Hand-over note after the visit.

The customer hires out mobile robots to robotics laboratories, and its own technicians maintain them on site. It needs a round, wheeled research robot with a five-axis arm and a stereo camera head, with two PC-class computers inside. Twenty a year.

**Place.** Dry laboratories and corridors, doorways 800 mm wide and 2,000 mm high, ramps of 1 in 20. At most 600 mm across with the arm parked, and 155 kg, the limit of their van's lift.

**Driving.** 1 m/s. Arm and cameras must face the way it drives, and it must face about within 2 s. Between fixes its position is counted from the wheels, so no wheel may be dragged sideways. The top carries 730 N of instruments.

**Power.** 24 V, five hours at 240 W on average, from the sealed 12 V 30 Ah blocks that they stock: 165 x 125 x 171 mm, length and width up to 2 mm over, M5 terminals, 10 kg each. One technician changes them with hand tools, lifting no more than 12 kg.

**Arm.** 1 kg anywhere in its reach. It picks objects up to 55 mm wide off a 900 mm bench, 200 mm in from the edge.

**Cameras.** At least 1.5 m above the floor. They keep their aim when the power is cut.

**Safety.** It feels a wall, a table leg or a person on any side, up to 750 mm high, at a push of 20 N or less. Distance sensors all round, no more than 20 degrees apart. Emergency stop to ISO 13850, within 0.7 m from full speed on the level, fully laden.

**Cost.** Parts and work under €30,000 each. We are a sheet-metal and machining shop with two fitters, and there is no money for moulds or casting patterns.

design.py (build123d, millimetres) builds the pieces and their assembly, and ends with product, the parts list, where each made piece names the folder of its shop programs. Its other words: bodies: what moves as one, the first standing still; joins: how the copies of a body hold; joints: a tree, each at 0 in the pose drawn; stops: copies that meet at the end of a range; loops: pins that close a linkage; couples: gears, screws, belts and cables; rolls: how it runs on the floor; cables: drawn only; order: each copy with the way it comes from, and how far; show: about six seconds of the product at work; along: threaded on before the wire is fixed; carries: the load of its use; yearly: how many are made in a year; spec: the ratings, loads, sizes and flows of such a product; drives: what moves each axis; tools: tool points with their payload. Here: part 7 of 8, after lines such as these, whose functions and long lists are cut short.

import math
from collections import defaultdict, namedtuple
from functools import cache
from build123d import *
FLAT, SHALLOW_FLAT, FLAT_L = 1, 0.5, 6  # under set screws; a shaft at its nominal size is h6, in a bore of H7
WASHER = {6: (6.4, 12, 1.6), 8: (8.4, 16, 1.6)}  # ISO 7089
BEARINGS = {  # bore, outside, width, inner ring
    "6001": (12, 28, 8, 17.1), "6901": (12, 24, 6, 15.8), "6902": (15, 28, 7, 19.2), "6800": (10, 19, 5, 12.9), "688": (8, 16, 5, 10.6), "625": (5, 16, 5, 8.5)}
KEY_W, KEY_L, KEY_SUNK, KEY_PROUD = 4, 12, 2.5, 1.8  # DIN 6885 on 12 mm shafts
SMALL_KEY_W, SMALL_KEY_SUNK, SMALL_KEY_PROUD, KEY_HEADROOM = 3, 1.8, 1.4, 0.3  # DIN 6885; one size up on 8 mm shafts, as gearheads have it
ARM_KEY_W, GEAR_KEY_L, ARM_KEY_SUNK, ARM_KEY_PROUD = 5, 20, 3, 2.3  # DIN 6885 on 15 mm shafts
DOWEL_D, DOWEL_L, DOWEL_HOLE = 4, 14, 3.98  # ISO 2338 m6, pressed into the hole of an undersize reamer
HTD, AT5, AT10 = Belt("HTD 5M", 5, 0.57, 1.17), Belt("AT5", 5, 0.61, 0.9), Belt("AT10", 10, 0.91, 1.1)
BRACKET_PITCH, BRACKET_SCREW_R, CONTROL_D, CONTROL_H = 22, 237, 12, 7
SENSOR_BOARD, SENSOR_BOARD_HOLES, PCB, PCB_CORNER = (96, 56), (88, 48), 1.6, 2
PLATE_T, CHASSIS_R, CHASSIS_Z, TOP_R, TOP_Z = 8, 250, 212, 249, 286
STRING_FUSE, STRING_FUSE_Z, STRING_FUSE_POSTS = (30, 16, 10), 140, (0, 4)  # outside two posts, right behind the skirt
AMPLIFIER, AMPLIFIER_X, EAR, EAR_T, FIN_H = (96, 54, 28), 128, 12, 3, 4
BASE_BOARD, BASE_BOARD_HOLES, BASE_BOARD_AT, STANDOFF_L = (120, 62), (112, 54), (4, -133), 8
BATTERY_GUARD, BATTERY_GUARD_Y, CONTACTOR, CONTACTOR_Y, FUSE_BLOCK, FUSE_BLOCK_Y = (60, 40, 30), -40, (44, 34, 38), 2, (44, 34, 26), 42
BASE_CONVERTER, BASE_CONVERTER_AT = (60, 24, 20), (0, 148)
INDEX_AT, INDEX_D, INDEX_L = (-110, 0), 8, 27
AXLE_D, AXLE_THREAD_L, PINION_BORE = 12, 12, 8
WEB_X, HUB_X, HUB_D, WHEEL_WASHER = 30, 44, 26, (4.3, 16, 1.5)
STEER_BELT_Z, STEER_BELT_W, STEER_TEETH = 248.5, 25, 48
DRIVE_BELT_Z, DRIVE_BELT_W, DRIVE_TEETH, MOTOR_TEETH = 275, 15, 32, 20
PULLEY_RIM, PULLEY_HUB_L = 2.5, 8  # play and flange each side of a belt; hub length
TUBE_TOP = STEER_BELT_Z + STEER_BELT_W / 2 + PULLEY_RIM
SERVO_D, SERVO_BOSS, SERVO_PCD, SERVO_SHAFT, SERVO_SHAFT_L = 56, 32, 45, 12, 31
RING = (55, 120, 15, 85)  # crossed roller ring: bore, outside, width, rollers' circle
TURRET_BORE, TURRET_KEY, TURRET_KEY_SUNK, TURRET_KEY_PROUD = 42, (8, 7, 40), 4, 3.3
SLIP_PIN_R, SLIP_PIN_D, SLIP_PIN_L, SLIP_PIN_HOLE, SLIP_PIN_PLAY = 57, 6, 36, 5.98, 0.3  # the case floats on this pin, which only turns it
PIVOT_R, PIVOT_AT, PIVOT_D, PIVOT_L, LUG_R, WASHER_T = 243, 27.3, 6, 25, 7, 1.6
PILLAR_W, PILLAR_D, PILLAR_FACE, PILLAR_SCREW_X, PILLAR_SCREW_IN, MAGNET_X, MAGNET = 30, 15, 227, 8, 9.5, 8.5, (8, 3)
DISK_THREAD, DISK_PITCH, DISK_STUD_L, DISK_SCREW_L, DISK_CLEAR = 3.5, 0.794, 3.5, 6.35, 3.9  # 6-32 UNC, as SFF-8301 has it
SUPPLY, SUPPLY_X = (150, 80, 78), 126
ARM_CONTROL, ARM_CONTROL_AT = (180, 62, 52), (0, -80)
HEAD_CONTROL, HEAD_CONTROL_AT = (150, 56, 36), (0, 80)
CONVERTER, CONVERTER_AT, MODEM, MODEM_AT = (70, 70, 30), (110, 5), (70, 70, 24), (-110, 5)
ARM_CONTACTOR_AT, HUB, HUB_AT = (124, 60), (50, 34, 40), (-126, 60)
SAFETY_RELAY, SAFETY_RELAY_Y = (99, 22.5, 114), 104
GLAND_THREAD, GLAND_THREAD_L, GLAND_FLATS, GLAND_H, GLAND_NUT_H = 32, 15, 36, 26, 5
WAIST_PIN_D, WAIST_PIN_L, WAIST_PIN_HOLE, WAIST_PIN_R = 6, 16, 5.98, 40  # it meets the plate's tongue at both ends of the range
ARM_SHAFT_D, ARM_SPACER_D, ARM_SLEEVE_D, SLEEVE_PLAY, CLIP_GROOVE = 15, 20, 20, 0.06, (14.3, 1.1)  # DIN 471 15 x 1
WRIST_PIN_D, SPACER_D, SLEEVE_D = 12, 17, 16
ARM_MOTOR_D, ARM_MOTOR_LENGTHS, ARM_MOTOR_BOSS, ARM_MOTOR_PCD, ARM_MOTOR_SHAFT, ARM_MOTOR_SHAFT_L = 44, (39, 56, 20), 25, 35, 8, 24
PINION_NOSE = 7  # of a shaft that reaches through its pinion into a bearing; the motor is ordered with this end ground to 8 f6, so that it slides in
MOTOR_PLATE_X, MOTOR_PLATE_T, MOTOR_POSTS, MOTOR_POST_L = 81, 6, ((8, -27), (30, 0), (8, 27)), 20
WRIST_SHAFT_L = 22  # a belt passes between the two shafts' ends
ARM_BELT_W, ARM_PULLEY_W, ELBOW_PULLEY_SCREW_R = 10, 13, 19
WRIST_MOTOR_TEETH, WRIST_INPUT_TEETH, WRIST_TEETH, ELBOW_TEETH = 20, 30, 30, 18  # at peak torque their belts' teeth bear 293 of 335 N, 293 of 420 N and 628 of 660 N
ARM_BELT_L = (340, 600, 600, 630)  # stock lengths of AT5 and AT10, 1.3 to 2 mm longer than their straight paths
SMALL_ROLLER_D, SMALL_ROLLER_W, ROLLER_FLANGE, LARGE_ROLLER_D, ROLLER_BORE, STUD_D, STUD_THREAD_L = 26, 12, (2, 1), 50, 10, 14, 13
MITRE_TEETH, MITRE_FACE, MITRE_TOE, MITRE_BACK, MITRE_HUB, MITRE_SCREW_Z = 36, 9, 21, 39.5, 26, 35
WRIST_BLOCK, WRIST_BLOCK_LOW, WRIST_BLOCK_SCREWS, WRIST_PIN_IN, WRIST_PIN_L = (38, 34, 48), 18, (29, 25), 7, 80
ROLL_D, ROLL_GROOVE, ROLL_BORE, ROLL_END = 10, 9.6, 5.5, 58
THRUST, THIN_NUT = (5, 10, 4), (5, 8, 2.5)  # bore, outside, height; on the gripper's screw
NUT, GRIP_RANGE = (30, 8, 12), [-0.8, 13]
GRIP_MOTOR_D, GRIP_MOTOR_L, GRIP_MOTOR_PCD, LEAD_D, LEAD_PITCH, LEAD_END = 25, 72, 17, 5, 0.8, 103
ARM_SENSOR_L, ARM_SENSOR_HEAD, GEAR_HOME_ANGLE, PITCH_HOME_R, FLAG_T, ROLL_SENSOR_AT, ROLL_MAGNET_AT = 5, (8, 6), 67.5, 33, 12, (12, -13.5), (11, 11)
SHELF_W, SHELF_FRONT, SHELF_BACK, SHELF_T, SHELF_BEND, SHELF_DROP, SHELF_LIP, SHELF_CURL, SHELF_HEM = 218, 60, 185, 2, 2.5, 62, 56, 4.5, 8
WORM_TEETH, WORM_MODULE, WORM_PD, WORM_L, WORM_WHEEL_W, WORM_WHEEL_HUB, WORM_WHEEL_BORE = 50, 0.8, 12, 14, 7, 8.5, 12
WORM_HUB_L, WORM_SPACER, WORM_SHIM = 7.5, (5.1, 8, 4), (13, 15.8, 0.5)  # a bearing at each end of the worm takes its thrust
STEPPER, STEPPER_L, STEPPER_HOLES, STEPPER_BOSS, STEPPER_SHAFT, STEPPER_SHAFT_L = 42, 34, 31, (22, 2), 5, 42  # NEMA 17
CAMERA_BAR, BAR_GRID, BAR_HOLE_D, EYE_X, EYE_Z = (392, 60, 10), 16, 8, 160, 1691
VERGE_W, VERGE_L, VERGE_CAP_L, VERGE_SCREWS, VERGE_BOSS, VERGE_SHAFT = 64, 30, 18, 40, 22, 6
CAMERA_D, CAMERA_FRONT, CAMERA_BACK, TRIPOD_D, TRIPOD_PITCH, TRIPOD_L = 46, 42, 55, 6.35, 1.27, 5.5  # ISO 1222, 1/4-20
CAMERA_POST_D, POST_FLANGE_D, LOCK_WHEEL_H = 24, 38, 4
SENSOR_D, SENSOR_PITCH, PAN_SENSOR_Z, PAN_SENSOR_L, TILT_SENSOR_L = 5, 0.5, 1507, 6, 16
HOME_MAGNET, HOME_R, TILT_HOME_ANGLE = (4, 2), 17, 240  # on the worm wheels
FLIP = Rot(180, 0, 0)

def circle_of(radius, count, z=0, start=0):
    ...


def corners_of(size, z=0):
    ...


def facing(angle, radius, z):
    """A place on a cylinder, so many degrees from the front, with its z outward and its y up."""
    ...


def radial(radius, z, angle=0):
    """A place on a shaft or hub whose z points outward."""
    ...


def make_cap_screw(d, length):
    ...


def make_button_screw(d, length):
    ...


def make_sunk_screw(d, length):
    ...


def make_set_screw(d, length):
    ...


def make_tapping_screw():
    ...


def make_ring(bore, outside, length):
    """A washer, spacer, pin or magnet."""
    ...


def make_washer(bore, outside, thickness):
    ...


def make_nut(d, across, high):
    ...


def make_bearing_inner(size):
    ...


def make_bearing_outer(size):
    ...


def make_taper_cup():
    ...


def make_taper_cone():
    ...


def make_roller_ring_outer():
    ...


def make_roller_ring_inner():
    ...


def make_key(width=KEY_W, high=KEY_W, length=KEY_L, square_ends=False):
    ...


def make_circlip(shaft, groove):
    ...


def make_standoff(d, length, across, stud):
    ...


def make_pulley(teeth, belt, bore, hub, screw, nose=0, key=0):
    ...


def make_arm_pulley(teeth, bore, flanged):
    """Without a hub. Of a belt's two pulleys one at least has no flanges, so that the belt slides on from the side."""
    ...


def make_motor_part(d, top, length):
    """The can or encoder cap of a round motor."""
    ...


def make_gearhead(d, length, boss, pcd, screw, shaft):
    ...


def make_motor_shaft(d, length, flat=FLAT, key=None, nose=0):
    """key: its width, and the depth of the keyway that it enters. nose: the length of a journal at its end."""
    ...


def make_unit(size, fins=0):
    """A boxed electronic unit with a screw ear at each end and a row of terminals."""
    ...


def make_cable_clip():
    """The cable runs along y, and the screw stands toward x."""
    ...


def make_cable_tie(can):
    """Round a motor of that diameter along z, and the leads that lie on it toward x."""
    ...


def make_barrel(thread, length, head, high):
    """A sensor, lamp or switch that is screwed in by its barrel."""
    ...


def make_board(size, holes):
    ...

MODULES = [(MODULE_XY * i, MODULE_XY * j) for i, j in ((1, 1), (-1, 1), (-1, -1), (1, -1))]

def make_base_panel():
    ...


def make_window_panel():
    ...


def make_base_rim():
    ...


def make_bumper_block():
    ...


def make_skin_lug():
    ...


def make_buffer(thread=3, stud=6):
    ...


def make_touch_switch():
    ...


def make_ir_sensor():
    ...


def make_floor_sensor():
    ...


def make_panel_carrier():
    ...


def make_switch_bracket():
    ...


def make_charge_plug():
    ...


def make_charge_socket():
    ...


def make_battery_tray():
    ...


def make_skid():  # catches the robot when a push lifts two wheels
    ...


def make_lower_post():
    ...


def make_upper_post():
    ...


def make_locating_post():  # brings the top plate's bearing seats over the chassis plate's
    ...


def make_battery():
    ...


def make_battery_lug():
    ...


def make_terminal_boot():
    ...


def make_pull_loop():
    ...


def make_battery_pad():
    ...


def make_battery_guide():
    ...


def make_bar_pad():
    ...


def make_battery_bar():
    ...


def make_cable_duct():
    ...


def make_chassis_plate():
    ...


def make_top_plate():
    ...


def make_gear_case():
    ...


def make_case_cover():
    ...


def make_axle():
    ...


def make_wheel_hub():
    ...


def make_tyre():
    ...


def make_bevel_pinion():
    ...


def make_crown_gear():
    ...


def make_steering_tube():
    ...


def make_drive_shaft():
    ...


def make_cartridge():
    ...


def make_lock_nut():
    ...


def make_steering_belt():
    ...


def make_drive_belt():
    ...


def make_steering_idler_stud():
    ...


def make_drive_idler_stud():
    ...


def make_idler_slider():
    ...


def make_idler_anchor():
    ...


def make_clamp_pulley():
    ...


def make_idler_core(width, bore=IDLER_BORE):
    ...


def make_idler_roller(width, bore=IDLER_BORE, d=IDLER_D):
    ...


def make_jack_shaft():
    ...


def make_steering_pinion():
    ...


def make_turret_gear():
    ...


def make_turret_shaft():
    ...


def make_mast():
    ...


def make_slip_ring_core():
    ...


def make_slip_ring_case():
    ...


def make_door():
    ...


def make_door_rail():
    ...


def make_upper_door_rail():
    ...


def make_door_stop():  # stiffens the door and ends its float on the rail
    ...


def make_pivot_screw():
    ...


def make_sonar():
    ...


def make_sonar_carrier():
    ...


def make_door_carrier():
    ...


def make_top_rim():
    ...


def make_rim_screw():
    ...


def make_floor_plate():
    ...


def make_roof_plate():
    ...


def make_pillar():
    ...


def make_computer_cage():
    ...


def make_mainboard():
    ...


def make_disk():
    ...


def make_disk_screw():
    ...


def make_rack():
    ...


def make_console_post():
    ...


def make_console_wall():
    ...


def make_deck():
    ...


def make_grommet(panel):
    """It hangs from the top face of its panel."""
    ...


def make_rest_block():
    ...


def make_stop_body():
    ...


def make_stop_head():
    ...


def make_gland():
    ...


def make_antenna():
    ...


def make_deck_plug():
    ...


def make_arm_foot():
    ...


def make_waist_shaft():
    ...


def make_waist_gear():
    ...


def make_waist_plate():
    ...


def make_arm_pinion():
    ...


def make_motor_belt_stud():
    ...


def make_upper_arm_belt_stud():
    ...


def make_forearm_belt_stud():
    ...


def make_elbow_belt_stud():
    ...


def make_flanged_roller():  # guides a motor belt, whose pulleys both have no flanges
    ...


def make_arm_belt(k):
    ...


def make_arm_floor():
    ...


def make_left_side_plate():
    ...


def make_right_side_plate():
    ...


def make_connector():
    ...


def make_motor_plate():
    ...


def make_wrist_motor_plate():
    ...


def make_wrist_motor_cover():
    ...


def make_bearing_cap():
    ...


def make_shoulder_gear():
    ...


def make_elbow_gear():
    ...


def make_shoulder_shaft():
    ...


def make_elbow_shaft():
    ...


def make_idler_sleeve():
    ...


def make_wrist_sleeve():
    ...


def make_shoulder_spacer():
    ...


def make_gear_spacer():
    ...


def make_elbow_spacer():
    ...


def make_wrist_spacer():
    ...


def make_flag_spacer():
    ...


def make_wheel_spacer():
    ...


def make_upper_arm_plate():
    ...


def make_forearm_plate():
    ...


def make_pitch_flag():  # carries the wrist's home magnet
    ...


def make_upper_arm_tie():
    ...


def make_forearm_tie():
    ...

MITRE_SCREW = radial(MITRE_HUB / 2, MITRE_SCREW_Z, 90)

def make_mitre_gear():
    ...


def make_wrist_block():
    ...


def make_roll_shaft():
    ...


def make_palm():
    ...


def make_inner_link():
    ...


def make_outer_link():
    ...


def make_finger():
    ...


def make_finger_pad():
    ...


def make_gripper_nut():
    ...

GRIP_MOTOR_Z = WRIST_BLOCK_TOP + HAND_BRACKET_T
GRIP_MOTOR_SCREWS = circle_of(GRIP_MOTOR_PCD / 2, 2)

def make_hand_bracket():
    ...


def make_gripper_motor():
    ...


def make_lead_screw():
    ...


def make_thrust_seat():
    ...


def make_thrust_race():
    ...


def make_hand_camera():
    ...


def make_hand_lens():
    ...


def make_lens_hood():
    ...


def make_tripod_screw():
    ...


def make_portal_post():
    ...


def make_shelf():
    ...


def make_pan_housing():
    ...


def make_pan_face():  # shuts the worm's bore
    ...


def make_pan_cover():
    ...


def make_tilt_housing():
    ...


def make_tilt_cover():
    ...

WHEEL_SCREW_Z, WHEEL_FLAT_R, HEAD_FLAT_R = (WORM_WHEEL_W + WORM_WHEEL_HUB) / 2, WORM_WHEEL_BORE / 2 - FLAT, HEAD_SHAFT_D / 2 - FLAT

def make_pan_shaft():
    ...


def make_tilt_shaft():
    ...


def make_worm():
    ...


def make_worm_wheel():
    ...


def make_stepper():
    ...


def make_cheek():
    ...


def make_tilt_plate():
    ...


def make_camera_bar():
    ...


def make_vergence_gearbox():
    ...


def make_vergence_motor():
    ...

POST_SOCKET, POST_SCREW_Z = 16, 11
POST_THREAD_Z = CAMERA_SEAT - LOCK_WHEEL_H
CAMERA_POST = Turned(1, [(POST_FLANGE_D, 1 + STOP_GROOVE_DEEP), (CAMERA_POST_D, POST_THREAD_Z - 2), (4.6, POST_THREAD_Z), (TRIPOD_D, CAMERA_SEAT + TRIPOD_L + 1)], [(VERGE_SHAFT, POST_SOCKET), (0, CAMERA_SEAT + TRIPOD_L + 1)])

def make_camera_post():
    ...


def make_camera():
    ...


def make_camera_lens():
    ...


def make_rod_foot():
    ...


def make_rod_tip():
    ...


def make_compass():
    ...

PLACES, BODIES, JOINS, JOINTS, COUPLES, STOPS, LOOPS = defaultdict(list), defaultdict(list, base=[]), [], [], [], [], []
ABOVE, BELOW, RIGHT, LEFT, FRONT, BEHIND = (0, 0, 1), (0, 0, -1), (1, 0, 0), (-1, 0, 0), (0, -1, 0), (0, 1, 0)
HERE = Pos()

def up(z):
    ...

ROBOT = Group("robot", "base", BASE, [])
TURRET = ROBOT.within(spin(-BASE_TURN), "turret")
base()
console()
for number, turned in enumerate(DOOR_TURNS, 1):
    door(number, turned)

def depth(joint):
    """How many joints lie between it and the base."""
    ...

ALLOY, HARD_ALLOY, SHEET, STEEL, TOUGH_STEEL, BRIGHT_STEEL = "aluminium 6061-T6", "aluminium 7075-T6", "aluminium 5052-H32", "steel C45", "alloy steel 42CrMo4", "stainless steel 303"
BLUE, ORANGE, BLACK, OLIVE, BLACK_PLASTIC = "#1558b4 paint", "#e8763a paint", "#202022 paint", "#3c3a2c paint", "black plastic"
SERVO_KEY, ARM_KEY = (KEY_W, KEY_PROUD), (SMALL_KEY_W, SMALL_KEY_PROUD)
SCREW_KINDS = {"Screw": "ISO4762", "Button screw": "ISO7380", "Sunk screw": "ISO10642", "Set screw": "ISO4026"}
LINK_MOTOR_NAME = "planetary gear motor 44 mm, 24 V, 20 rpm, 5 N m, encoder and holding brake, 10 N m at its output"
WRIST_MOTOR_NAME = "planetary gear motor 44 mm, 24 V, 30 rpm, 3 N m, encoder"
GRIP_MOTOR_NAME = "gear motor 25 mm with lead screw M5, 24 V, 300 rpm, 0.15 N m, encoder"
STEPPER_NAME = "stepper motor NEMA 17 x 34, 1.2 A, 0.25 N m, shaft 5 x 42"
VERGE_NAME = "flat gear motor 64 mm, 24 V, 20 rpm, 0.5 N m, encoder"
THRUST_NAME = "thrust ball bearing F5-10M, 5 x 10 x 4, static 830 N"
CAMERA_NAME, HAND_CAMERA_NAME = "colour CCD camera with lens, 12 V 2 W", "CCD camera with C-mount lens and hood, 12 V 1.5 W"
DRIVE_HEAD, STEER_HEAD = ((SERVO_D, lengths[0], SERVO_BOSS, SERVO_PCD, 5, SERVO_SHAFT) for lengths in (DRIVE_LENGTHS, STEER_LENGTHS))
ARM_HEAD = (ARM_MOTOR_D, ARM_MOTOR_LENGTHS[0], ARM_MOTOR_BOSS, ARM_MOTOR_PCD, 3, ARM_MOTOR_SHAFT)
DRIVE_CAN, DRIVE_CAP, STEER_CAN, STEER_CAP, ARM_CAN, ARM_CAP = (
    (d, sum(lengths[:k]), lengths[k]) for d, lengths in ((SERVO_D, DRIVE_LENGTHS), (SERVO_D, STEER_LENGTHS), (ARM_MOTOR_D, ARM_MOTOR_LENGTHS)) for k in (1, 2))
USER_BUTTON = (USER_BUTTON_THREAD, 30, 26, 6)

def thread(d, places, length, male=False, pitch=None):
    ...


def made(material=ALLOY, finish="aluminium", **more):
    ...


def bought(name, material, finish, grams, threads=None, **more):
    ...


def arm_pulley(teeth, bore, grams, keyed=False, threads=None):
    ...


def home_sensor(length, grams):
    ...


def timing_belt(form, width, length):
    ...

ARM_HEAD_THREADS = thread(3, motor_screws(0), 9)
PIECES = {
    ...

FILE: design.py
    "Link motor shaft": bought(LINK_MOTOR_NAME, "steel", "steel", 12),
    "Wrist gearhead": bought(WRIST_MOTOR_NAME, "steel", "brass", 260, ARM_HEAD_THREADS),
    "Wrist motor": bought(WRIST_MOTOR_NAME, "steel", "zinc steel", 330),
    "Wrist encoder": bought(WRIST_MOTOR_NAME, "PA6", BLACK_PLASTIC, 30),
    "Wrist motor shaft": bought(WRIST_MOTOR_NAME, "steel", "steel", 12),
    "Wrist motor pulley": arm_pulley(WRIST_MOTOR_TEETH, ARM_MOTOR_SHAFT, 22, True),
    "Wrist input pulley": arm_pulley(WRIST_INPUT_TEETH, ARM_SLEEVE_D, 46),
    "Shoulder idler pulley": arm_pulley(WRIST_TEETH, ARM_SLEEVE_D, 49),
    "Elbow idler pulley": arm_pulley(WRIST_TEETH, ARM_SLEEVE_D, 46),
    "Wrist pulley": arm_pulley(WRIST_TEETH, SLEEVE_D, 53),
    "Elbow drive pulley": arm_pulley(ELBOW_TEETH, ARM_SHAFT_D, 76, True),
    "Elbow pulley": arm_pulley(ELBOW_TEETH, ARM_SHAFT_D, 70, True, thread(4, circle_of(ELBOW_PULLEY_SCREW_R, 3, ARM_PULLEY_W / 2, 180), ARM_PULLEY_W)),
    "Wrist motor belt": timing_belt(AT5, ARM_BELT_W, ARM_BELT_L[0]),
    "Upper arm belt": timing_belt(AT5, ARM_BELT_W, ARM_BELT_L[1]),
    "Forearm belt": timing_belt(AT5, ARM_BELT_W, ARM_BELT_L[2]),
    "Elbow belt": timing_belt(AT10, ARM_BELT_W, ARM_BELT_L[3]),
    "Pulley key": bought("parallel key DIN6885 B 5 x 5 x 12", STEEL, "steel", 2.4),
    "Gear key": bought("parallel key DIN6885 A 5 x 5 x 20", STEEL, "steel", 3.7),
    "Arm connector": bought("cable junction box, 37 poles, 30 V 3 A", "ABS", "white plastic", 35),
    "Standoff M4": bought("male-female hexagon standoff M4 x 20 + 6", "brass", "nickel", 7, thread(4, [HERE], 6, True) + thread(4, [up(MOTOR_POST_L)], 10)),
    "Circlip 15": bought("shaft circlip DIN 471 15 x 1, groove 14.3 x 1.1", "spring steel", "blackened steel", 0.7, flexible=True),
    "Circlip 10": bought("shaft circlip DIN 471 10 x 1, groove 9.6 x 1.1", "spring steel", "blackened steel", 0.4, flexible=True),
    # wrist and hand
    "Wrist block": made(),
    "Roll shaft": made(BRIGHT_STEEL, "stainless steel"),
    "Palm": made(finish=OLIVE),
    "Inner link": made(finish=OLIVE),
    "Outer link": made(finish=OLIVE),
    "Finger": made(finish=OLIVE),
    "Finger pad": made("rubber NBR", "black rubber"),
    "Gripper nut": made("brass C360", "brass", threads=thread(LEAD_D, [up(NUT[2] / 2)], NUT[2])),
    "Hand bracket": made(SHEET, BLACK),
    "Mitre gear": bought("mitre gear module 1.5, 36 teeth, bore 16 H7", "aluminium 7075, hard anodised", "dark grey paint", 46, thread(4, [MITRE_SCREW], (MITRE_HUB - SLEEVE_D) / 2)),
    "Wrist pin": {"bought": "ISO2338 12x80"},
    "Jam nut": {"bought": "ISO4035 M5"},
    "Thrust seat": bought(THRUST_NAME, "bearing steel", "steel", 0.5),
    "Thrust race": bought(THRUST_NAME, "bearing steel", "steel", 0.8),
    "Gripper motor": bought(GRIP_MOTOR_NAME, "steel", "zinc steel", 110, thread(3, [at * FLIP for at in GRIP_MOTOR_SCREWS], 6)),
    "Lead screw": bought(GRIP_MOTOR_NAME, "stainless steel", "stainless steel", 21, thread(LEAD_D, [HERE], GRIP_MOTOR_Z + LEAD_END, True)),
    "Hand camera": bought(HAND_CAMERA_NAME, "aluminium", "#4c4c28 paint", 70, thread(TRIPOD_D, [facing(0, 23, 0)], 7, pitch=TRIPOD_PITCH)),
    "Hand lens": bought(HAND_CAMERA_NAME, "brass", "brass", 80),
    "Lens hood": bought(HAND_CAMERA_NAME, "ABS", BLACK_PLASTIC, 20),
    "Tripod screw": bought("camera screw 1/4-20 x 9", "stainless steel", "stainless steel", 4, thread(TRIPOD_D, [HERE], 9, True, TRIPOD_PITCH)),
    # portal and head
    "Portal post": made(BRIGHT_STEEL, "stainless steel"),
    "Shelf": made("stainless steel 304", "stainless steel"),
    "Pan housing": made(finish="#6e6e78 paint"),
    "Pan cover": made(finish="#6e6e78 paint"),
    "Pan face": made(SHEET, "#6e6e78 paint"),
    "Tilt housing": made(finish=BLACK),
    "Tilt cover": made(finish=BLACK),
    "Pan shaft": made(BRIGHT_STEEL, "stainless steel"),
    "Tilt shaft": made(BRIGHT_STEEL, "stainless steel"),
    "Cheek": made(finish=BLACK),
    "Tilt plate": made(finish=BLACK),
    "Camera bar": made(),

    "Camera post": made(finish=BLACK, threads=thread(TRIPOD_D, [up(CAMERA_POST.outside[-1][1])], CAMERA_POST.outside[-1][1] - POST_THREAD_Z, True, TRIPOD_PITCH)),
    "Lock wheel": bought("knurled lock wheel 1/4-20, 24 x 4", "aluminium", BLACK, 4.5, thread(TRIPOD_D, [up(LOCK_WHEEL_H)], LOCK_WHEEL_H, pitch=TRIPOD_PITCH)),
    "Cheek screw, thread lock": {"bought": "ISO4026 M5x8", "finish": "zinc steel"},
    "Rod foot": made(finish="#f03c3c paint"),
    "Rod tip": made(),
    "Worm": bought("worm module 0.8, one start, bore 5, hardened and ground", "steel, hardened", "steel", 15, thread(3, [radial(WORM_PD / 2, -(WORM_L + WORM_HUB_L) / 2, 180)], 3.5)),
    "Worm wheel": bought("worm wheel module 0.8, 50 teeth, bore 12", "phosphor bronze", "bronze", 82, thread(4, [radial(10, WHEEL_SCREW_Z)], 4)),
    "Worm shim": bought("shim ring 13 x 15.8 x 0.5", "steel", "steel", 0.25),
    "Worm spacer": bought("spacer sleeve 5.1 x 8 x 4", "steel", "steel", 0.9),
    "Stepper": bought(STEPPER_NAME, "steel", BLACK, 215),
    "Stepper shaft": bought(STEPPER_NAME, "steel", "steel", 7),
    "Pan home sensor": home_sensor(PAN_SENSOR_L, 5),
    "Tilt home sensor": home_sensor(TILT_SENSOR_L, 5),
    "Home magnet": {"bought": "MAGNET 4x2"},
    "Vergence gearbox": bought(VERGE_NAME, "aluminium", "aluminium", 170, thread(4, corners_of((VERGE_SCREWS,) * 2), 9)),
    "Vergence motor": bought(VERGE_NAME, "steel", "#2a2c26 paint", 130),
    "Vergence shaft": bought(VERGE_NAME, "steel", "steel", 7),
    "Camera": bought(CAMERA_NAME, "aluminium", BLACK, 190, thread(TRIPOD_D, [facing(0, CAMERA_D / 2, 0)], TRIPOD_L + 2.5, pitch=TRIPOD_PITCH)),
    "Camera lens": bought(CAMERA_NAME, "glass", "#2820a0 paint", 5),
    "Compass": bought("fluxgate compass for RS-485, 5 V 100 mA", "ABS", "#a8a49c plastic", 45, thread(5, [FLIP], 14)),
    # standard parts
    "Key": bought("parallel key DIN6885 A 4 x 4 x 12", STEEL, "steel", 1.4),
    "Dowel": {"bought": "ISO2338 4x14"},
    "Nut M3": {"bought": "ISO4032 M3"},
    "Nut M4": {"bought": "ISO4032 M4"},
    "Washer M6": {"bought": "ISO7089 M6"},
    "Washer M8": {"bought": "ISO7089 M8"},
    "Cable clip": bought("nylon P-clip 12 mm, 10 wide, M4, black", "PA6", BLACK_PLASTIC, 0.95, flexible=True),
    "Shoulder cable tie": bought("cable tie 3.6 x 200, nylon, 180 N", "PA6", BLACK_PLASTIC, 0.96, flexible=True),
    "Wrist cable tie": bought("cable tie 3.6 x 140, nylon, 180 N", "PA6", BLACK_PLASTIC, 0.7, flexible=True),
    "Standoff M3": bought("male-female hexagon standoff M3 x 8 + 6", "brass", "nickel", 1.7, thread(3, [HERE], 6, True) + thread(3, [up(STANDOFF_L)], 6)),
    "Tapping screw 2.2": {"bought": "TAPPING 2.2x6.5"},
    "Tapping screw 2.9": {"bought": "TAPPING 2.9x16"},
    **{f"Bearing {size} {ring} ring": {"bought": f"BEARING {size}"} for size in BEARINGS for ring in ("inner", "outer")},
    **{name: {"bought": f"{standard} {name.split(',')[0].split()[-1]}"} for kind, standard in SCREW_KINDS.items() for name in PLACES if name.startswith(f"{kind} M")},
}
for name, piece in PIECES.items():
    if "bought" not in piece:
        piece["folder"] = name.lower().replace(" ", "_")

if __name__ == "__main__":
    assembly = Compound(children=[
        *[at * make_base_panel() for at in PLACES["Base panel"]],  # Base panel
        *[at * make_window_panel() for at in PLACES["Window panel"]],  # Window panel
        *[at * make_base_rim() for at in PLACES["Base rim"]],  # Base rim
        *[at * make_bumper_block() for at in PLACES["Bumper block"]],  # Bumper block
        *[at * make_skin_lug() for at in PLACES["Skin lug"]],  # Skin lug
        *[at * make_panel_carrier() for at in PLACES["Panel carrier"]],  # Panel carrier
        *[at * make_switch_bracket() for at in PLACES["Switch bracket"]],  # Switch bracket
        *[at * make_board(SENSOR_BOARD, SENSOR_BOARD_HOLES) for at in PLACES["Panel board"]],  # Panel board
        *[at * make_button_screw(3, 6) for at in PLACES["Skin screw M3x6, thread lock"]],  # Skin screw M3x6, thread lock
        *[at * make_button_screw(3, 8) for at in PLACES["Skin screw M3x8, thread lock"]],  # Skin screw M3x8, thread lock
        *[at * make_button_screw(3, 12) for at in PLACES["Rim screw"]],  # Rim screw
        *[at * make_buffer() for at in PLACES["Rubber buffer"]],  # Rubber buffer
        *[at * make_touch_switch() for at in PLACES["Touch switch, thread lock"]],  # Touch switch, thread lock
        *[at * make_ir_sensor() for at in PLACES["Infrared sensor"]],  # Infrared sensor
        *[at * make_floor_sensor() for at in PLACES["Floor sensor"]],  # Floor sensor
        *[at * make_barrel(CONTROL_D, 24, 16, CONTROL_H) for at in PLACES["Key switch"]],  # Key switch
        *[at * make_barrel(CONTROL_D, 26, 14, CONTROL_H + 2) for at in PLACES["Breaker"]],  # Breaker
        *[at * make_barrel(CONTROL_D, 20, 15, CONTROL_H - 2) for at in PLACES["Pilot lamp"]],  # Pilot lamp
        *[at * make_charge_socket() for at in PLACES["Charging socket"]],  # Charging socket
        *[at * make_barrel(CONTROL_D, 28, 15, CONTROL_H - 1) for at in PLACES["Fuse holder"]],  # Fuse holder
        *[at * make_nut(CONTROL_D, 14, 2) for at in PLACES["Control nut"]],  # Control nut
        *[at * make_charge_plug() for at in PLACES["Charging plug"]],  # Charging plug
        *[at * make_battery_tray() for at in PLACES["Battery tray"]],  # Battery tray
        *[at * make_skid() for at in PLACES["Skid"]],  # Skid
        *[at * make_lower_post() for at in PLACES["Lower post"]],  # Lower post
        *[at * make_upper_post() for at in PLACES["Upper post"]],  # Upper post
        *[at * make_locating_post() for at in PLACES["Locating post"]],  # Locating post
        *[at * make_battery_bar() for at in PLACES["Battery bar"]],  # Battery bar
        *[at * make_battery_pad() for at in PLACES["Battery pad"]],  # Battery pad
        *[at * make_bar_pad() for at in PLACES["Bar pad"]],  # Bar pad
        *[at * make_battery_guide() for at in PLACES["Battery guide"]],  # Battery guide
        *[at * make_chassis_plate() for at in PLACES["Chassis plate"]],  # Chassis plate
        *[at * make_top_plate() for at in PLACES["Top plate"]],  # Top plate
        *[at * make_battery() for at in PLACES["Battery"]],  # Battery
        *[at * make_battery_lug() for at in PLACES["Battery lug"]],  # Battery lug
        *[at * make_cap_screw(5, 8) for at in PLACES["Terminal screw"]],  # Terminal screw
        *[at * make_terminal_boot() for at in PLACES["Terminal boot"]],  # Terminal boot
        *[at * make_pull_loop() for at in PLACES["Pull loop"]],  # Pull loop
        *[at * make_unit(STRING_FUSE) for at in PLACES["Battery fuse"]],  # Battery fuse
        *[at * make_grommet(PLATE_T) for at in PLACES["Chassis grommet"]],  # Chassis grommet
        *[at * make_cable_duct() for at in PLACES["Cable duct"]],  # Cable duct
        *[at * make_unit(AMPLIFIER, 10) for at in PLACES["Servo amplifier"]],  # Servo amplifier
        *[at * make_unit(BATTERY_GUARD) for at in PLACES["Battery guard"]],  # Battery guard
        *[at * make_unit(CONTACTOR) for at in PLACES["Contactor"]],  # Contactor
        *[at * make_unit(FUSE_BLOCK) for at in PLACES["Fuse block"]],  # Fuse block
        *[at * make_unit(BASE_CONVERTER, 6) for at in PLACES["Base converter"]],  # Base converter
        *[at * make_board(BASE_BOARD, BASE_BOARD_HOLES) for at in PLACES["Base board"]],  # Base board
        *[at * make_barrel(INDEX_D, INDEX_L, 12, 4) for at in PLACES["Index sensor"]],  # Index sensor
        *[at * make_gear_case() for at in PLACES["Gear case"]],  # Gear case
        *[at * make_case_cover() for at in PLACES["Case cover"]],  # Case cover
        *[at * make_axle() for at in PLACES["Axle"]],  # Axle
        *[at * make_wheel_spacer() for at in PLACES["Wheel spacer"]],  # Wheel spacer
        *[at * make_wheel_hub() for at in PLACES["Wheel hub"]],  # Wheel hub
        *[at * make_steering_tube() for at in PLACES["Steering tube"]],  # Steering tube
        *[at * make_drive_shaft() for at in PLACES["Drive shaft"]],  # Drive shaft
        *[at * make_cartridge() for at in PLACES["Cartridge"]],  # Cartridge
        *[at * make_tyre() for at in PLACES["Tyre"]],  # Tyre
        *[at * make_bevel_pinion() for at in PLACES["Bevel pinion"]],  # Bevel pinion
        *[at * make_key(SMALL_KEY_W, SMALL_KEY_W) for at in PLACES["Pinion key"]],  # Pinion key
        *[at * make_crown_gear() for at in PLACES["Crown gear"]],  # Crown gear
        *[at * make_taper_cone() for at in PLACES["Taper cone"]],  # Taper cone
        *[at * make_taper_cup() for at in PLACES["Taper cup"]],  # Taper cup
        *[at * make_lock_nut() for at in PLACES["Lock nut"]],  # Lock nut
        *[at * make_washer(*WHEEL_WASHER) for at in PLACES["Wheel washer"]],  # Wheel washer
        *[at * make_cap_screw(4, 10) for at in PLACES["Wheel screw, thread lock"]],  # Wheel screw, thread lock
        *[at * make_mast() for at in PLACES["Mast"]],  # Mast
        *[at * make_jack_shaft() for at in PLACES["Jack shaft"]],  # Jack shaft
        *[at * make_steering_pinion() for at in PLACES["Steering pinion"]],  # Steering pinion
        *[at * make_turret_gear() for at in PLACES["Turret gear"]],  # Turret gear
        *[at * make_turret_shaft() for at in PLACES["Turret shaft"]],  # Turret shaft
        *[at * make_steering_idler_stud() for at in PLACES["Steering idler stud"]],  # Steering idler stud
        *[at * make_drive_idler_stud() for at in PLACES["Drive idler stud"]],  # Drive idler stud
        *[at * make_idler_slider() for at in PLACES["Idler slider"]],  # Idler slider
        *[at * make_idler_anchor() for at in PLACES["Idler anchor"]],  # Idler anchor
        *[at * make_idler_core(STEER_BELT_W) for at in PLACES["Steering idler core"]],  # Steering idler core
        *[at * make_idler_roller(STEER_BELT_W) for at in PLACES["Steering idler roller"]],  # Steering idler roller
        *[at * make_idler_core(DRIVE_BELT_W) for at in PLACES["Drive idler core"]],  # Drive idler core
        *[at * make_idler_roller(DRIVE_BELT_W) for at in PLACES["Drive idler roller"]],  # Drive idler roller
        *[at * make_clamp_pulley() for at in PLACES["Steering pulley"]],  # Steering pulley
        *[at * make_pulley(STEER_TEETH, STEER_BELT_W, RING[0], 68, 6, key=TURRET_KEY[0]) for at in PLACES["Turret pulley"]],  # Turret pulley
        *[at * make_pulley(DRIVE_TEETH, DRIVE_BELT_W, AXLE_D, 34, 5, DRIVE_BELT_Z - DRIVE_BELT_W / 2 - PULLEY_RIM - TUBE_TOP) for at in PLACES["Drive pulley"]],  # Drive pulley
        *[at * make_pulley(MOTOR_TEETH, DRIVE_BELT_W, AXLE_D, 23, 4) for at in PLACES["Motor pulley"]],  # Motor pulley
        *[at * make_steering_belt() for at in PLACES["Steering belt"]],  # Steering belt
        *[at * make_drive_belt() for at in PLACES["Drive belt"]],  # Drive belt
        *[at * make_gearhead(*DRIVE_HEAD) for at in PLACES["Drive gearhead"]],  # Drive gearhead
        *[at * make_motor_part(*DRIVE_CAN) for at in PLACES["Drive motor"]],  # Drive motor
        *[at * make_motor_part(*DRIVE_CAP) for at in PLACES["Drive encoder"]],  # Drive encoder
        *[at * make_motor_shaft(SERVO_SHAFT, SERVO_SHAFT_L) for at in PLACES["Drive motor shaft"]],  # Drive motor shaft
        *[at * make_gearhead(*STEER_HEAD) for at in PLACES["Steering gearhead"]],  # Steering gearhead
        *[at * make_motor_part(*STEER_CAN) for at in PLACES["Steering motor"]],  # Steering motor
        *[at * make_motor_part(*STEER_CAP) for at in PLACES["Steering encoder"]],  # Steering encoder
        *[at * make_motor_shaft(SERVO_SHAFT, SERVO_SHAFT_L, key=SERVO_KEY) for at in PLACES["Steering motor shaft"]],  # Steering motor shaft
        *[at * make_roller_ring_inner() for at in PLACES["Roller ring inner"]],  # Roller ring inner
        *[at * make_roller_ring_outer() for at in PLACES["Roller ring outer"]],  # Roller ring outer
        *[at * make_key(*TURRET_KEY) for at in PLACES["Turret key"]],  # Turret key
        *[at * make_slip_ring_core() for at in PLACES["Slip ring core"]],  # Slip ring core
        *[at * make_slip_ring_case() for at in PLACES["Slip ring case"]],  # Slip ring case
        *[at * make_ring(0, SLIP_PIN_D, SLIP_PIN_L) for at in PLACES["Slip ring pin"]],  # Slip ring pin
        *[at * make_door() for at in PLACES["Door"]],  # Door
        *[at * make_door_rail() for at in PLACES["Door rail"]],  # Door rail
        *[at * make_upper_door_rail() for at in PLACES["Upper door rail"]],  # Upper door rail
        *[at * make_door_stop() for at in PLACES["Door stop"]],  # Door stop
        *[at * make_sonar_carrier() for at in PLACES["Sonar carrier"]],  # Sonar carrier
        *[at * make_door_carrier() for at in PLACES["Door carrier"]],  # Door carrier
        *[at * make_board(SENSOR_BOARD, SENSOR_BOARD_HOLES) for at in PLACES["Door board"]],  # Door board
        *[at * make_top_rim() for at in PLACES["Top rim"]],  # Top rim
        *[at * make_floor_plate() for at in PLACES["Floor plate"]],  # Floor plate
        *[at * make_roof_plate() for at in PLACES["Roof plate"]],  # Roof plate
        *[at * make_pillar() for at in PLACES["Pillar"]],  # Pillar
        *[at * make_computer_cage() for at in PLACES["Computer cage"]],  # Computer cage
        *[at * make_rack() for at in PLACES["Rack"]],  # Rack
        *[at * make_sonar() for at in PLACES["Sonar"]],  # Sonar
        *[at * make_pivot_screw() for at in PLACES["Pivot screw, thread lock"]],  # Pivot screw, thread lock
        *[at * make_washer(6.4, 12, WASHER_T) for at in PLACES["Nylon washer"]],  # Nylon washer
        *[at * make_ring(0, *MAGNET) for at in PLACES["Magnet"]],  # Magnet
        *[at * make_mainboard() for at in PLACES["Mainboard"]],  # Mainboard
        *[at * make_disk() for at in PLACES["Disk"]],  # Disk
        *[at * make_buffer(DISK_THREAD, DISK_STUD_L) for at in PLACES["Disk buffer"]],  # Disk buffer
        *[at * make_disk_screw() for at in PLACES["Disk screw"]],  # Disk screw
        *[at * make_unit(SUPPLY, 12) for at in PLACES["Computer supply"]],  # Computer supply
        *[at * make_unit(ARM_CONTROL, 14) for at in PLACES["Arm controller"]],  # Arm controller
        *[at * make_unit(HEAD_CONTROL, 10) for at in PLACES["Head controller"]],  # Head controller
        *[at * make_unit(CONVERTER, 8) for at in PLACES["Converter"]],  # Converter
        *[at * make_unit(HUB) for at in PLACES["Bus hub"]],  # Bus hub
        *[at * make_unit(SAFETY_RELAY) for at in PLACES["Safety relay"]],  # Safety relay
        *[at * make_unit(MODEM) for at in PLACES["Radio modem"]],  # Radio modem
        *[at * make_console_post() for at in PLACES["Console post"]],  # Console post
        *[at * make_console_wall() for at in PLACES["Console wall"]],  # Console wall
        *[at * make_deck() for at in PLACES["Deck"]],  # Deck
        *[at * make_gland() for at in PLACES["Deck gland"]],  # Deck gland
        *[at * make_nut(GLAND_THREAD, GLAND_FLATS, GLAND_NUT_H) for at in PLACES["Gland nut"]],  # Gland nut
        *[at * make_grommet(SHELF_T) for at in PLACES["Shelf grommet"]],  # Shelf grommet
        *[at * make_rest_block() for at in PLACES["Rest block"]],  # Rest block
        *[at * make_stop_body() for at in PLACES["Stop button"]],  # Stop button
        *[at * make_stop_head() for at in PLACES["Stop button head"]],  # Stop button head
        *[at * make_nut(22, 27, 3) for at in PLACES["Stop button nut"]],  # Stop button nut
        *[at * make_barrel(*USER_BUTTON) for at in PLACES["Green button"]],  # Green button
        *[at * make_barrel(*USER_BUTTON) for at in PLACES["Yellow button"]],  # Yellow button
        *[at * make_barrel(*USER_BUTTON) for at in PLACES["Blue button"]],  # Blue button
        *[at * make_barrel(*USER_BUTTON) for at in PLACES["Red button"]],  # Red button
        *[at * make_antenna() for at in PLACES["Antenna"]],  # Antenna
        *[at * make_deck_plug() for at in PLACES["Deck plug"]],  # Deck plug
        *[at * make_arm_foot() for at in PLACES["Arm foot"]],  # Arm foot
        *[at * make_waist_shaft() for at in PLACES["Waist shaft"]],  # Waist shaft
        *[at * make_waist_gear() for at in PLACES["Waist gear"]],  # Waist gear
        *[at * make_waist_plate() for at in PLACES["Waist plate"]],  # Waist plate
        *[at * make_ring(0, WAIST_PIN_D, WAIST_PIN_L) for at in PLACES["Waist stop pin"]],  # Waist stop pin
        *[at * make_arm_pinion() for at in PLACES["Arm pinion"]],  # Arm pinion
        *[at * make_arm_floor() for at in PLACES["Arm floor"]],  # Arm floor
        *[at * make_left_side_plate() for at in PLACES["Left side plate"]],  # Left side plate
        *[at * make_right_side_plate() for at in PLACES["Right side plate"]],  # Right side plate
        *[at * make_motor_plate() for at in PLACES["Motor plate"]],  # Motor plate
        *[at * make_wrist_motor_plate() for at in PLACES["Wrist motor plate"]],  # Wrist motor plate
        *[at * make_wrist_motor_cover() for at in PLACES["Wrist motor cover"]],  # Wrist motor cover
        *[at * make_bearing_cap() for at in PLACES["Bearing cap"]],  # Bearing cap
        *[at * make_shoulder_gear() for at in PLACES["Shoulder gear"]],  # Shoulder gear
        *[at * make_elbow_gear() for at in PLACES["Elbow gear"]],  # Elbow gear
        *[at * make_shoulder_shaft() for at in PLACES["Shoulder shaft"]],  # Shoulder shaft
        *[at * make_elbow_shaft() for at in PLACES["Elbow shaft"]],  # Elbow shaft
        *[at * make_idler_sleeve() for at in PLACES["Idler sleeve"]],  # Idler sleeve
        *[at * make_wrist_sleeve() for at in PLACES["Wrist sleeve"]],  # Wrist sleeve
        *[at * make_shoulder_spacer() for at in PLACES["Shoulder spacer"]],  # Shoulder spacer
        *[at * make_gear_spacer() for at in PLACES["Gear spacer"]],  # Gear spacer
        *[at * make_elbow_spacer() for at in PLACES["Elbow spacer"]],  # Elbow spacer
        *[at * make_wrist_spacer() for at in PLACES["Wrist spacer"]],  # Wrist spacer
        *[at * make_flag_spacer() for at in PLACES["Flag spacer"]],  # Flag spacer
        *[at * make_pitch_flag() for at in PLACES["Pitch flag"]],  # Pitch flag
        *[at * make_upper_arm_plate() for at in PLACES["Upper arm plate"]],  # Upper arm plate
        *[at * make_forearm_plate() for at in PLACES["Forearm plate"]],  # Forearm plate
        *[at * make_upper_arm_tie() for at in PLACES["Upper arm tie"]],  # Upper arm tie
        *[at * make_forearm_tie() for at in PLACES["Forearm tie"]],  # Forearm tie
        *[at * make_motor_belt_stud() for at in PLACES["Motor belt stud"]],  # Motor belt stud
        *[at * make_upper_arm_belt_stud() for at in PLACES["Upper arm belt stud"]],  # Upper arm belt stud
        *[at * make_forearm_belt_stud() for at in PLACES["Forearm belt stud"]],  # Forearm belt stud
        *[at * make_elbow_belt_stud() for at in PLACES["Elbow belt stud"]],  # Elbow belt stud
        *[at * make_idler_core(SMALL_ROLLER_W, ROLLER_BORE) for at in PLACES["Small roller core"]],  # Small roller core
        *[at * make_flanged_roller() for at in PLACES["Small roller"]],  # Small roller
        *[at * make_idler_core(ARM_BELT_W, ROLLER_BORE) for at in PLACES["Large roller core"]],  # Large roller core
        *[at * make_idler_roller(ARM_BELT_W, ROLLER_BORE, LARGE_ROLLER_D) for at in PLACES["Large roller"]],  # Large roller
        *[at * make_button_screw(6, 16) for at in PLACES["Tensioner screw"]],  # Tensioner screw
        *[at * make_barrel(SENSOR_D, ARM_SENSOR_L, *ARM_SENSOR_HEAD) for at in PLACES["Arm home sensor"]],  # Arm home sensor
        *[at * make_gearhead(*ARM_HEAD) for at in PLACES["Waist gearhead"]],  # Waist gearhead
        *[at * make_motor_part(*ARM_CAN) for at in PLACES["Waist motor"]],  # Waist motor
        *[at * make_motor_part(*ARM_CAP) for at in PLACES["Waist encoder"]],  # Waist encoder
        *[at * make_motor_shaft(ARM_MOTOR_SHAFT, ARM_MOTOR_SHAFT_L, key=ARM_KEY, nose=PINION_NOSE) for at in PLACES["Waist motor shaft"]],  # Waist motor shaft
        *[at * make_gearhead(*ARM_HEAD) for at in PLACES["Link gearhead"]],  # Link gearhead
        *[at * make_motor_part(*ARM_CAN) for at in PLACES["Link motor"]],  # Link motor
        *[at * make_motor_part(*ARM_CAP) for at in PLACES["Link encoder"]],  # Link encoder
        *[at * make_motor_shaft(ARM_MOTOR_SHAFT, ARM_MOTOR_SHAFT_L, key=ARM_KEY, nose=PINION_NOSE) for at in PLACES["Link motor shaft"]],  # Link motor shaft
        *[at * make_gearhead(*ARM_HEAD) for at in PLACES["Wrist gearhead"]],  # Wrist gearhead
        *[at * make_motor_part(*ARM_CAN) for at in PLACES["Wrist motor"]],  # Wrist motor
        *[at * make_motor_part(*ARM_CAP) for at in PLACES["Wrist encoder"]],  # Wrist encoder
        *[at * make_motor_shaft(ARM_MOTOR_SHAFT, WRIST_SHAFT_L, key=ARM_KEY) for at in PLACES["Wrist motor shaft"]],  # Wrist motor shaft
        *[at * make_arm_pulley(WRIST_MOTOR_TEETH, ARM_MOTOR_SHAFT, False) for at in PLACES["Wrist motor pulley"]],  # Wrist motor pulley
        *[at * make_arm_pulley(WRIST_INPUT_TEETH, ARM_SLEEVE_D, False) for at in PLACES["Wrist input pulley"]],  # Wrist input pulley
        *[at * make_arm_pulley(WRIST_TEETH, ARM_SLEEVE_D, True) for at in PLACES["Shoulder idler pulley"]],  # Shoulder idler pulley
        *[at * make_arm_pulley(WRIST_TEETH, ARM_SLEEVE_D, False) for at in PLACES["Elbow idler pulley"]],  # Elbow idler pulley
        *[at * make_arm_pulley(WRIST_TEETH, SLEEVE_D, True) for at in PLACES["Wrist pulley"]],  # Wrist pulley
        *[at * make_arm_pulley(ELBOW_TEETH, ARM_SHAFT_D, True) for at in PLACES["Elbow drive pulley"]],  # Elbow drive pulley
        *[at * make_arm_pulley(ELBOW_TEETH, ARM_SHAFT_D, False) for at in PLACES["Elbow pulley"]],  # Elbow pulley
        *[at * make_arm_belt(0) for at in PLACES["Wrist motor belt"]],  # Wrist motor belt
        *[at * make_arm_belt(1) for at in PLACES["Upper arm belt"]],  # Upper arm belt
        *[at * make_arm_belt(2) for at in PLACES["Forearm belt"]],  # Forearm belt
        *[at * make_arm_belt(3) for at in PLACES["Elbow belt"]],  # Elbow belt
        *[at * make_key(ARM_KEY_W, ARM_KEY_W, KEY_L, True) for at in PLACES["Pulley key"]],  # Pulley key
        *[at * make_key(ARM_KEY_W, ARM_KEY_W, GEAR_KEY_L) for at in PLACES["Gear key"]],  # Gear key
        *[at * make_connector() for at in PLACES["Arm connector"]],  # Arm connector
        *[at * make_standoff(4, MOTOR_POST_L, 7, 6) for at in PLACES["Standoff M4"]],  # Standoff M4
        *[at * make_circlip(ARM_SHAFT_D, CLIP_GROOVE[0]) for at in PLACES["Circlip 15"]],  # Circlip 15
        *[at * make_circlip(ROLL_D, ROLL_GROOVE) for at in PLACES["Circlip 10"]],  # Circlip 10
        *[at * make_wrist_block() for at in PLACES["Wrist block"]],  # Wrist block
        *[at * make_roll_shaft() for at in PLACES["Roll shaft"]],  # Roll shaft
        *[at * make_palm() for at in PLACES["Palm"]],  # Palm
        *[at * make_inner_link() for at in PLACES["Inner link"]],  # Inner link
        *[at * make_outer_link() for at in PLACES["Outer link"]],  # Outer link
        *[at * make_finger() for at in PLACES["Finger"]],  # Finger
        *[at * make_finger_pad() for at in PLACES["Finger pad"]],  # Finger pad
        *[at * make_gripper_nut() for at in PLACES["Gripper nut"]],  # Gripper nut
        *[at * make_hand_bracket() for at in PLACES["Hand bracket"]],  # Hand bracket
        *[at * make_mitre_gear() for at in PLACES["Mitre gear"]],  # Mitre gear
        *[at * make_ring(0, WRIST_PIN_D, WRIST_PIN_L) for at in PLACES["Wrist pin"]],  # Wrist pin
        *[at * make_nut(*THIN_NUT) for at in PLACES["Jam nut"]],  # Jam nut
        *[at * make_thrust_seat() for at in PLACES["Thrust seat"]],  # Thrust seat
        *[at * make_thrust_race() for at in PLACES["Thrust race"]],  # Thrust race
        *[at * make_gripper_motor() for at in PLACES["Gripper motor"]],  # Gripper motor
        *[at * make_lead_screw() for at in PLACES["Lead screw"]],  # Lead screw
        *[at * make_hand_camera() for at in PLACES["Hand camera"]],  # Hand camera
        *[at * make_hand_lens() for at in PLACES["Hand lens"]],  # Hand lens
        *[at * make_lens_hood() for at in PLACES["Lens hood"]],  # Lens hood
        *[at * make_tripod_screw() for at in PLACES["Tripod screw"]],  # Tripod screw
        *[at * make_portal_post() for at in PLACES["Portal post"]],  # Portal post
        *[at * make_shelf() for at in PLACES["Shelf"]],  # Shelf
        *[at * make_pan_housing() for at in PLACES["Pan housing"]],  # Pan housing
        *[at * make_pan_cover() for at in PLACES["Pan cover"]],  # Pan cover
        *[at * make_pan_face() for at in PLACES["Pan face"]],  # Pan face
        *[at * make_tilt_housing() for at in PLACES["Tilt housing"]],  # Tilt housing
        *[at * make_tilt_cover() for at in PLACES["Tilt cover"]],  # Tilt cover
        *[at * make_pan_shaft() for at in PLACES["Pan shaft"]],  # Pan shaft
        *[at * make_tilt_shaft() for at in PLACES["Tilt shaft"]],  # Tilt shaft
        *[at * make_cheek() for at in PLACES["Cheek"]],  # Cheek

        *[at * make_tilt_plate() for at in PLACES["Tilt plate"]],  # Tilt plate
        *[at * make_camera_bar() for at in PLACES["Camera bar"]],  # Camera bar
        *[at * make_camera_post() for at in PLACES["Camera post"]],  # Camera post
        *[at * make_ring(TRIPOD_D, CAMERA_POST_D, LOCK_WHEEL_H) for at in PLACES["Lock wheel"]],  # Lock wheel
        *[at * make_set_screw(5, 8) for at in PLACES["Cheek screw, thread lock"]],  # Cheek screw, thread lock
        *[at * make_rod_foot() for at in PLACES["Rod foot"]],  # Rod foot
        *[at * make_rod_tip() for at in PLACES["Rod tip"]],  # Rod tip
        *[at * make_worm() for at in PLACES["Worm"]],  # Worm
        *[at * make_worm_wheel() for at in PLACES["Worm wheel"]],  # Worm wheel
        *[at * make_washer(*WORM_SHIM) for at in PLACES["Worm shim"]],  # Worm shim
        *[at * make_ring(*WORM_SPACER) for at in PLACES["Worm spacer"]],  # Worm spacer
        *[at * make_stepper() for at in PLACES["Stepper"]],  # Stepper
        *[at * make_motor_shaft(STEPPER_SHAFT, STEPPER_SHAFT_L, SHALLOW_FLAT) for at in PLACES["Stepper shaft"]],  # Stepper shaft
        *[at * make_barrel(SENSOR_D, PAN_SENSOR_L, 8, 18) for at in PLACES["Pan home sensor"]],  # Pan home sensor
        *[at * make_barrel(SENSOR_D, TILT_SENSOR_L, 8, 18) for at in PLACES["Tilt home sensor"]],  # Tilt home sensor
        *[at * make_ring(0, *HOME_MAGNET) for at in PLACES["Home magnet"]],  # Home magnet
        *[at * make_vergence_gearbox() for at in PLACES["Vergence gearbox"]],  # Vergence gearbox
        *[at * make_vergence_motor() for at in PLACES["Vergence motor"]],  # Vergence motor
        *[at * make_motor_shaft(VERGE_SHAFT, CAMERA_BAR[2] + POST_SOCKET - 1, SHALLOW_FLAT) for at in PLACES["Vergence shaft"]],  # Vergence shaft
        *[at * make_camera() for at in PLACES["Camera"]],  # Camera
        *[at * make_camera_lens() for at in PLACES["Camera lens"]],  # Camera lens
        *[at * make_compass() for at in PLACES["Compass"]],  # Compass
        *[at * make_key() for at in PLACES["Key"]],  # Key
        *[at * make_ring(0, DOWEL_D, DOWEL_L) for at in PLACES["Dowel"]],  # Dowel
        *[at * make_nut(3, 5.5, 2.4) for at in PLACES["Nut M3"]],  # Nut M3
        *[at * make_nut(4, 7, 3.2) for at in PLACES["Nut M4"]],  # Nut M4
        *[at * make_washer(*WASHER[6]) for at in PLACES["Washer M6"]],  # Washer M6
        *[at * make_washer(*WASHER[8]) for at in PLACES["Washer M8"]],  # Washer M8
        *[at * make_cable_clip() for at in PLACES["Cable clip"]],  # Cable clip
        *[at * make_cable_tie(ARM_MOTOR_D) for at in PLACES["Shoulder cable tie"]],  # Shoulder cable tie
        *[at * make_cable_tie(GRIP_MOTOR_D) for at in PLACES["Wrist cable tie"]],  # Wrist cable tie
        *[at * make_standoff(3, STANDOFF_L, 5.5, 6) for at in PLACES["Standoff M3"]],  # Standoff M3
        *[at * make_tapping_screw() for at in PLACES["Tapping screw 2.2"]],  # Tapping screw 2.2
        *[at * make_rim_screw() for at in PLACES["Tapping screw 2.9"]],  # Tapping screw 2.9
        *[at * make_bearing_inner("6001") for at in PLACES["Bearing 6001 inner ring"]],  # Bearing 6001 inner ring
        *[at * make_bearing_outer("6001") for at in PLACES["Bearing 6001 outer ring"]],  # Bearing 6001 outer ring
        *[at * make_bearing_inner("6901") for at in PLACES["Bearing 6901 inner ring"]],  # Bearing 6901 inner ring
        *[at * make_bearing_outer("6901") for at in PLACES["Bearing 6901 outer ring"]],  # Bearing 6901 outer ring
        *[at * make_bearing_inner("6800") for at in PLACES["Bearing 6800 inner ring"]],  # Bearing 6800 inner ring
        *[at * make_bearing_outer("6800") for at in PLACES["Bearing 6800 outer ring"]],  # Bearing 6800 outer ring
        *[at * make_bearing_inner("6902") for at in PLACES["Bearing 6902 inner ring"]],  # Bearing 6902 inner ring
        *[at * make_bearing_outer("6902") for at in PLACES["Bearing 6902 outer ring"]],  # Bearing 6902 outer ring
        *[at * make_bearing_inner("688") for at in PLACES["Bearing 688 inner ring"]],  # Bearing 688 inner ring
        *[at * make_bearing_outer("688") for at in PLACES["Bearing 688 outer ring"]],  # Bearing 688 outer ring
        *[at * make_bearing_inner("625") for at in PLACES["Bearing 625 inner ring"]],  # Bearing 625 inner ring
        *[at * make_bearing_outer("625") for at in PLACES["Bearing 625 outer ring"]],  # Bearing 625 outer ring
        *[at * make_button_screw(3, 6) for at in PLACES["Button screw M3x6"]],  # Button screw M3x6
        *[at * make_button_screw(3, 8) for at in PLACES["Button screw M3x8"]],  # Button screw M3x8
        *[at * make_button_screw(3, 10) for at in PLACES["Button screw M3x10"]],  # Button screw M3x10
        *[at * make_button_screw(3, 12) for at in PLACES["Button screw M3x12"]],  # Button screw M3x12
        *[at * make_button_screw(4, 10) for at in PLACES["Button screw M4x10"]],  # Button screw M4x10
        *[at * make_button_screw(6, 12) for at in PLACES["Button screw M6x12"]],  # Button screw M6x12
        *[at * make_button_screw(8, 35) for at in PLACES["Button screw M8x35"]],  # Button screw M8x35
        *[at * make_cap_screw(3, 8) for at in PLACES["Screw M3x8"]],  # Screw M3x8
        *[at * make_cap_screw(3, 12) for at in PLACES["Screw M3x12"]],  # Screw M3x12
        *[at * make_cap_screw(3, 30) for at in PLACES["Screw M3x30"]],  # Screw M3x30
        *[at * make_cap_screw(3, 40) for at in PLACES["Screw M3x40"]],  # Screw M3x40
        *[at * make_cap_screw(4, 8) for at in PLACES["Screw M4x8"]],  # Screw M4x8
        *[at * make_cap_screw(4, 10) for at in PLACES["Screw M4x10"]],  # Screw M4x10
        *[at * make_cap_screw(4, 12) for at in PLACES["Screw M4x12"]],  # Screw M4x12
        *[at * make_cap_screw(4, 14) for at in PLACES["Screw M4x14"]],  # Screw M4x14
        *[at * make_cap_screw(4, 16) for at in PLACES["Screw M4x16"]],  # Screw M4x16
        *[at * make_cap_screw(4, 18) for at in PLACES["Screw M4x18"]],  # Screw M4x18
        *[at * make_cap_screw(4, 30) for at in PLACES["Screw M4x30"]],  # Screw M4x30
        *[at * make_cap_screw(5, 16) for at in PLACES["Screw M5x16"]],  # Screw M5x16
        *[at * make_cap_screw(5, 20) for at in PLACES["Screw M5x20"]],  # Screw M5x20
        *[at * make_cap_screw(5, 25) for at in PLACES["Screw M5x25"]],  # Screw M5x25
        *[at * make_cap_screw(5, 35) for at in PLACES["Screw M5x35"]],  # Screw M5x35
        *[at * make_cap_screw(6, 14) for at in PLACES["Screw M6x14"]],  # Screw M6x14
        *[at * make_cap_screw(6, 20) for at in PLACES["Screw M6x20"]],  # Screw M6x20
        *[at * make_cap_screw(6, 25) for at in PLACES["Screw M6x25"]],  # Screw M6x25
        *[at * make_cap_screw(6, 100) for at in PLACES["Screw M6x100"]],  # Screw M6x100
        *[at * make_set_screw(3, 4) for at in PLACES["Set screw M3x4, thread lock"]],  # Set screw M3x4, thread lock
        *[at * make_set_screw(4, 4) for at in PLACES["Set screw M4x4, thread lock"]],  # Set screw M4x4, thread lock
        *[at * make_set_screw(4, 5) for at in PLACES["Set screw M4x5, thread lock"]],  # Set screw M4x5, thread lock
        *[at * make_set_screw(4, 6) for at in PLACES["Set screw M4x6, thread lock"]],  # Set screw M4x6, thread lock
        *[at * make_set_screw(4, 8) for at in PLACES["Set screw M4x8, thread lock"]],  # Set screw M4x8, thread lock
        *[at * make_set_screw(4, 10) for at in PLACES["Set screw M4x10, thread lock"]],  # Set screw M4x10, thread lock
        *[at * make_set_screw(5, 6) for at in PLACES["Set screw M5x6, thread lock"]],  # Set screw M5x6, thread lock
        *[at * make_set_screw(5, 10) for at in PLACES["Set screw M5x10, thread lock"]],  # Set screw M5x10, thread lock
        *[at * make_set_screw(6, 6) for at in PLACES["Set screw M6x6, thread lock"]],  # Set screw M6x6, thread lock
        *[at * make_set_screw(6, 20) for at in PLACES["Set screw M6x20, thread lock"]],  # Set screw M6x20, thread lock
        *[at * make_sunk_screw(3, 12) for at in PLACES["Sunk screw M3x12"]],  # Sunk screw M3x12
        *[at * make_sunk_screw(3, 16) for at in PLACES["Sunk screw M3x16"]],  # Sunk screw M3x16
        *[at * make_sunk_screw(4, 12) for at in PLACES["Sunk screw M4x12"]],  # Sunk screw M4x12
        *[at * make_sunk_screw(5, 16) for at in PLACES["Sunk screw M5x16"]],  # Sunk screw M5x16
        *[at * make_sunk_screw(5, 20) for at in PLACES["Sunk screw M5x20"]],  # Sunk screw M5x20
    ])

product = {
    "name": "B21 synchro-drive research robot with arm and stereo head",
    "yearly": 20,
    "pieces": PIECES,
    "bodies": dict(BODIES),
    "joins": JOINS,
    "joints": sorted(JOINTS, key=depth),
    "stops": STOPS,
    "loops": LOOPS,
    "couples": COUPLES,
    "rolls": {"along": list(FRONT), "wheels": [[f"wheel {k}", f"Tyre-{k}"] for k in range(1, len(MODULES) + 1)], "driven_by": "wheel 1"},
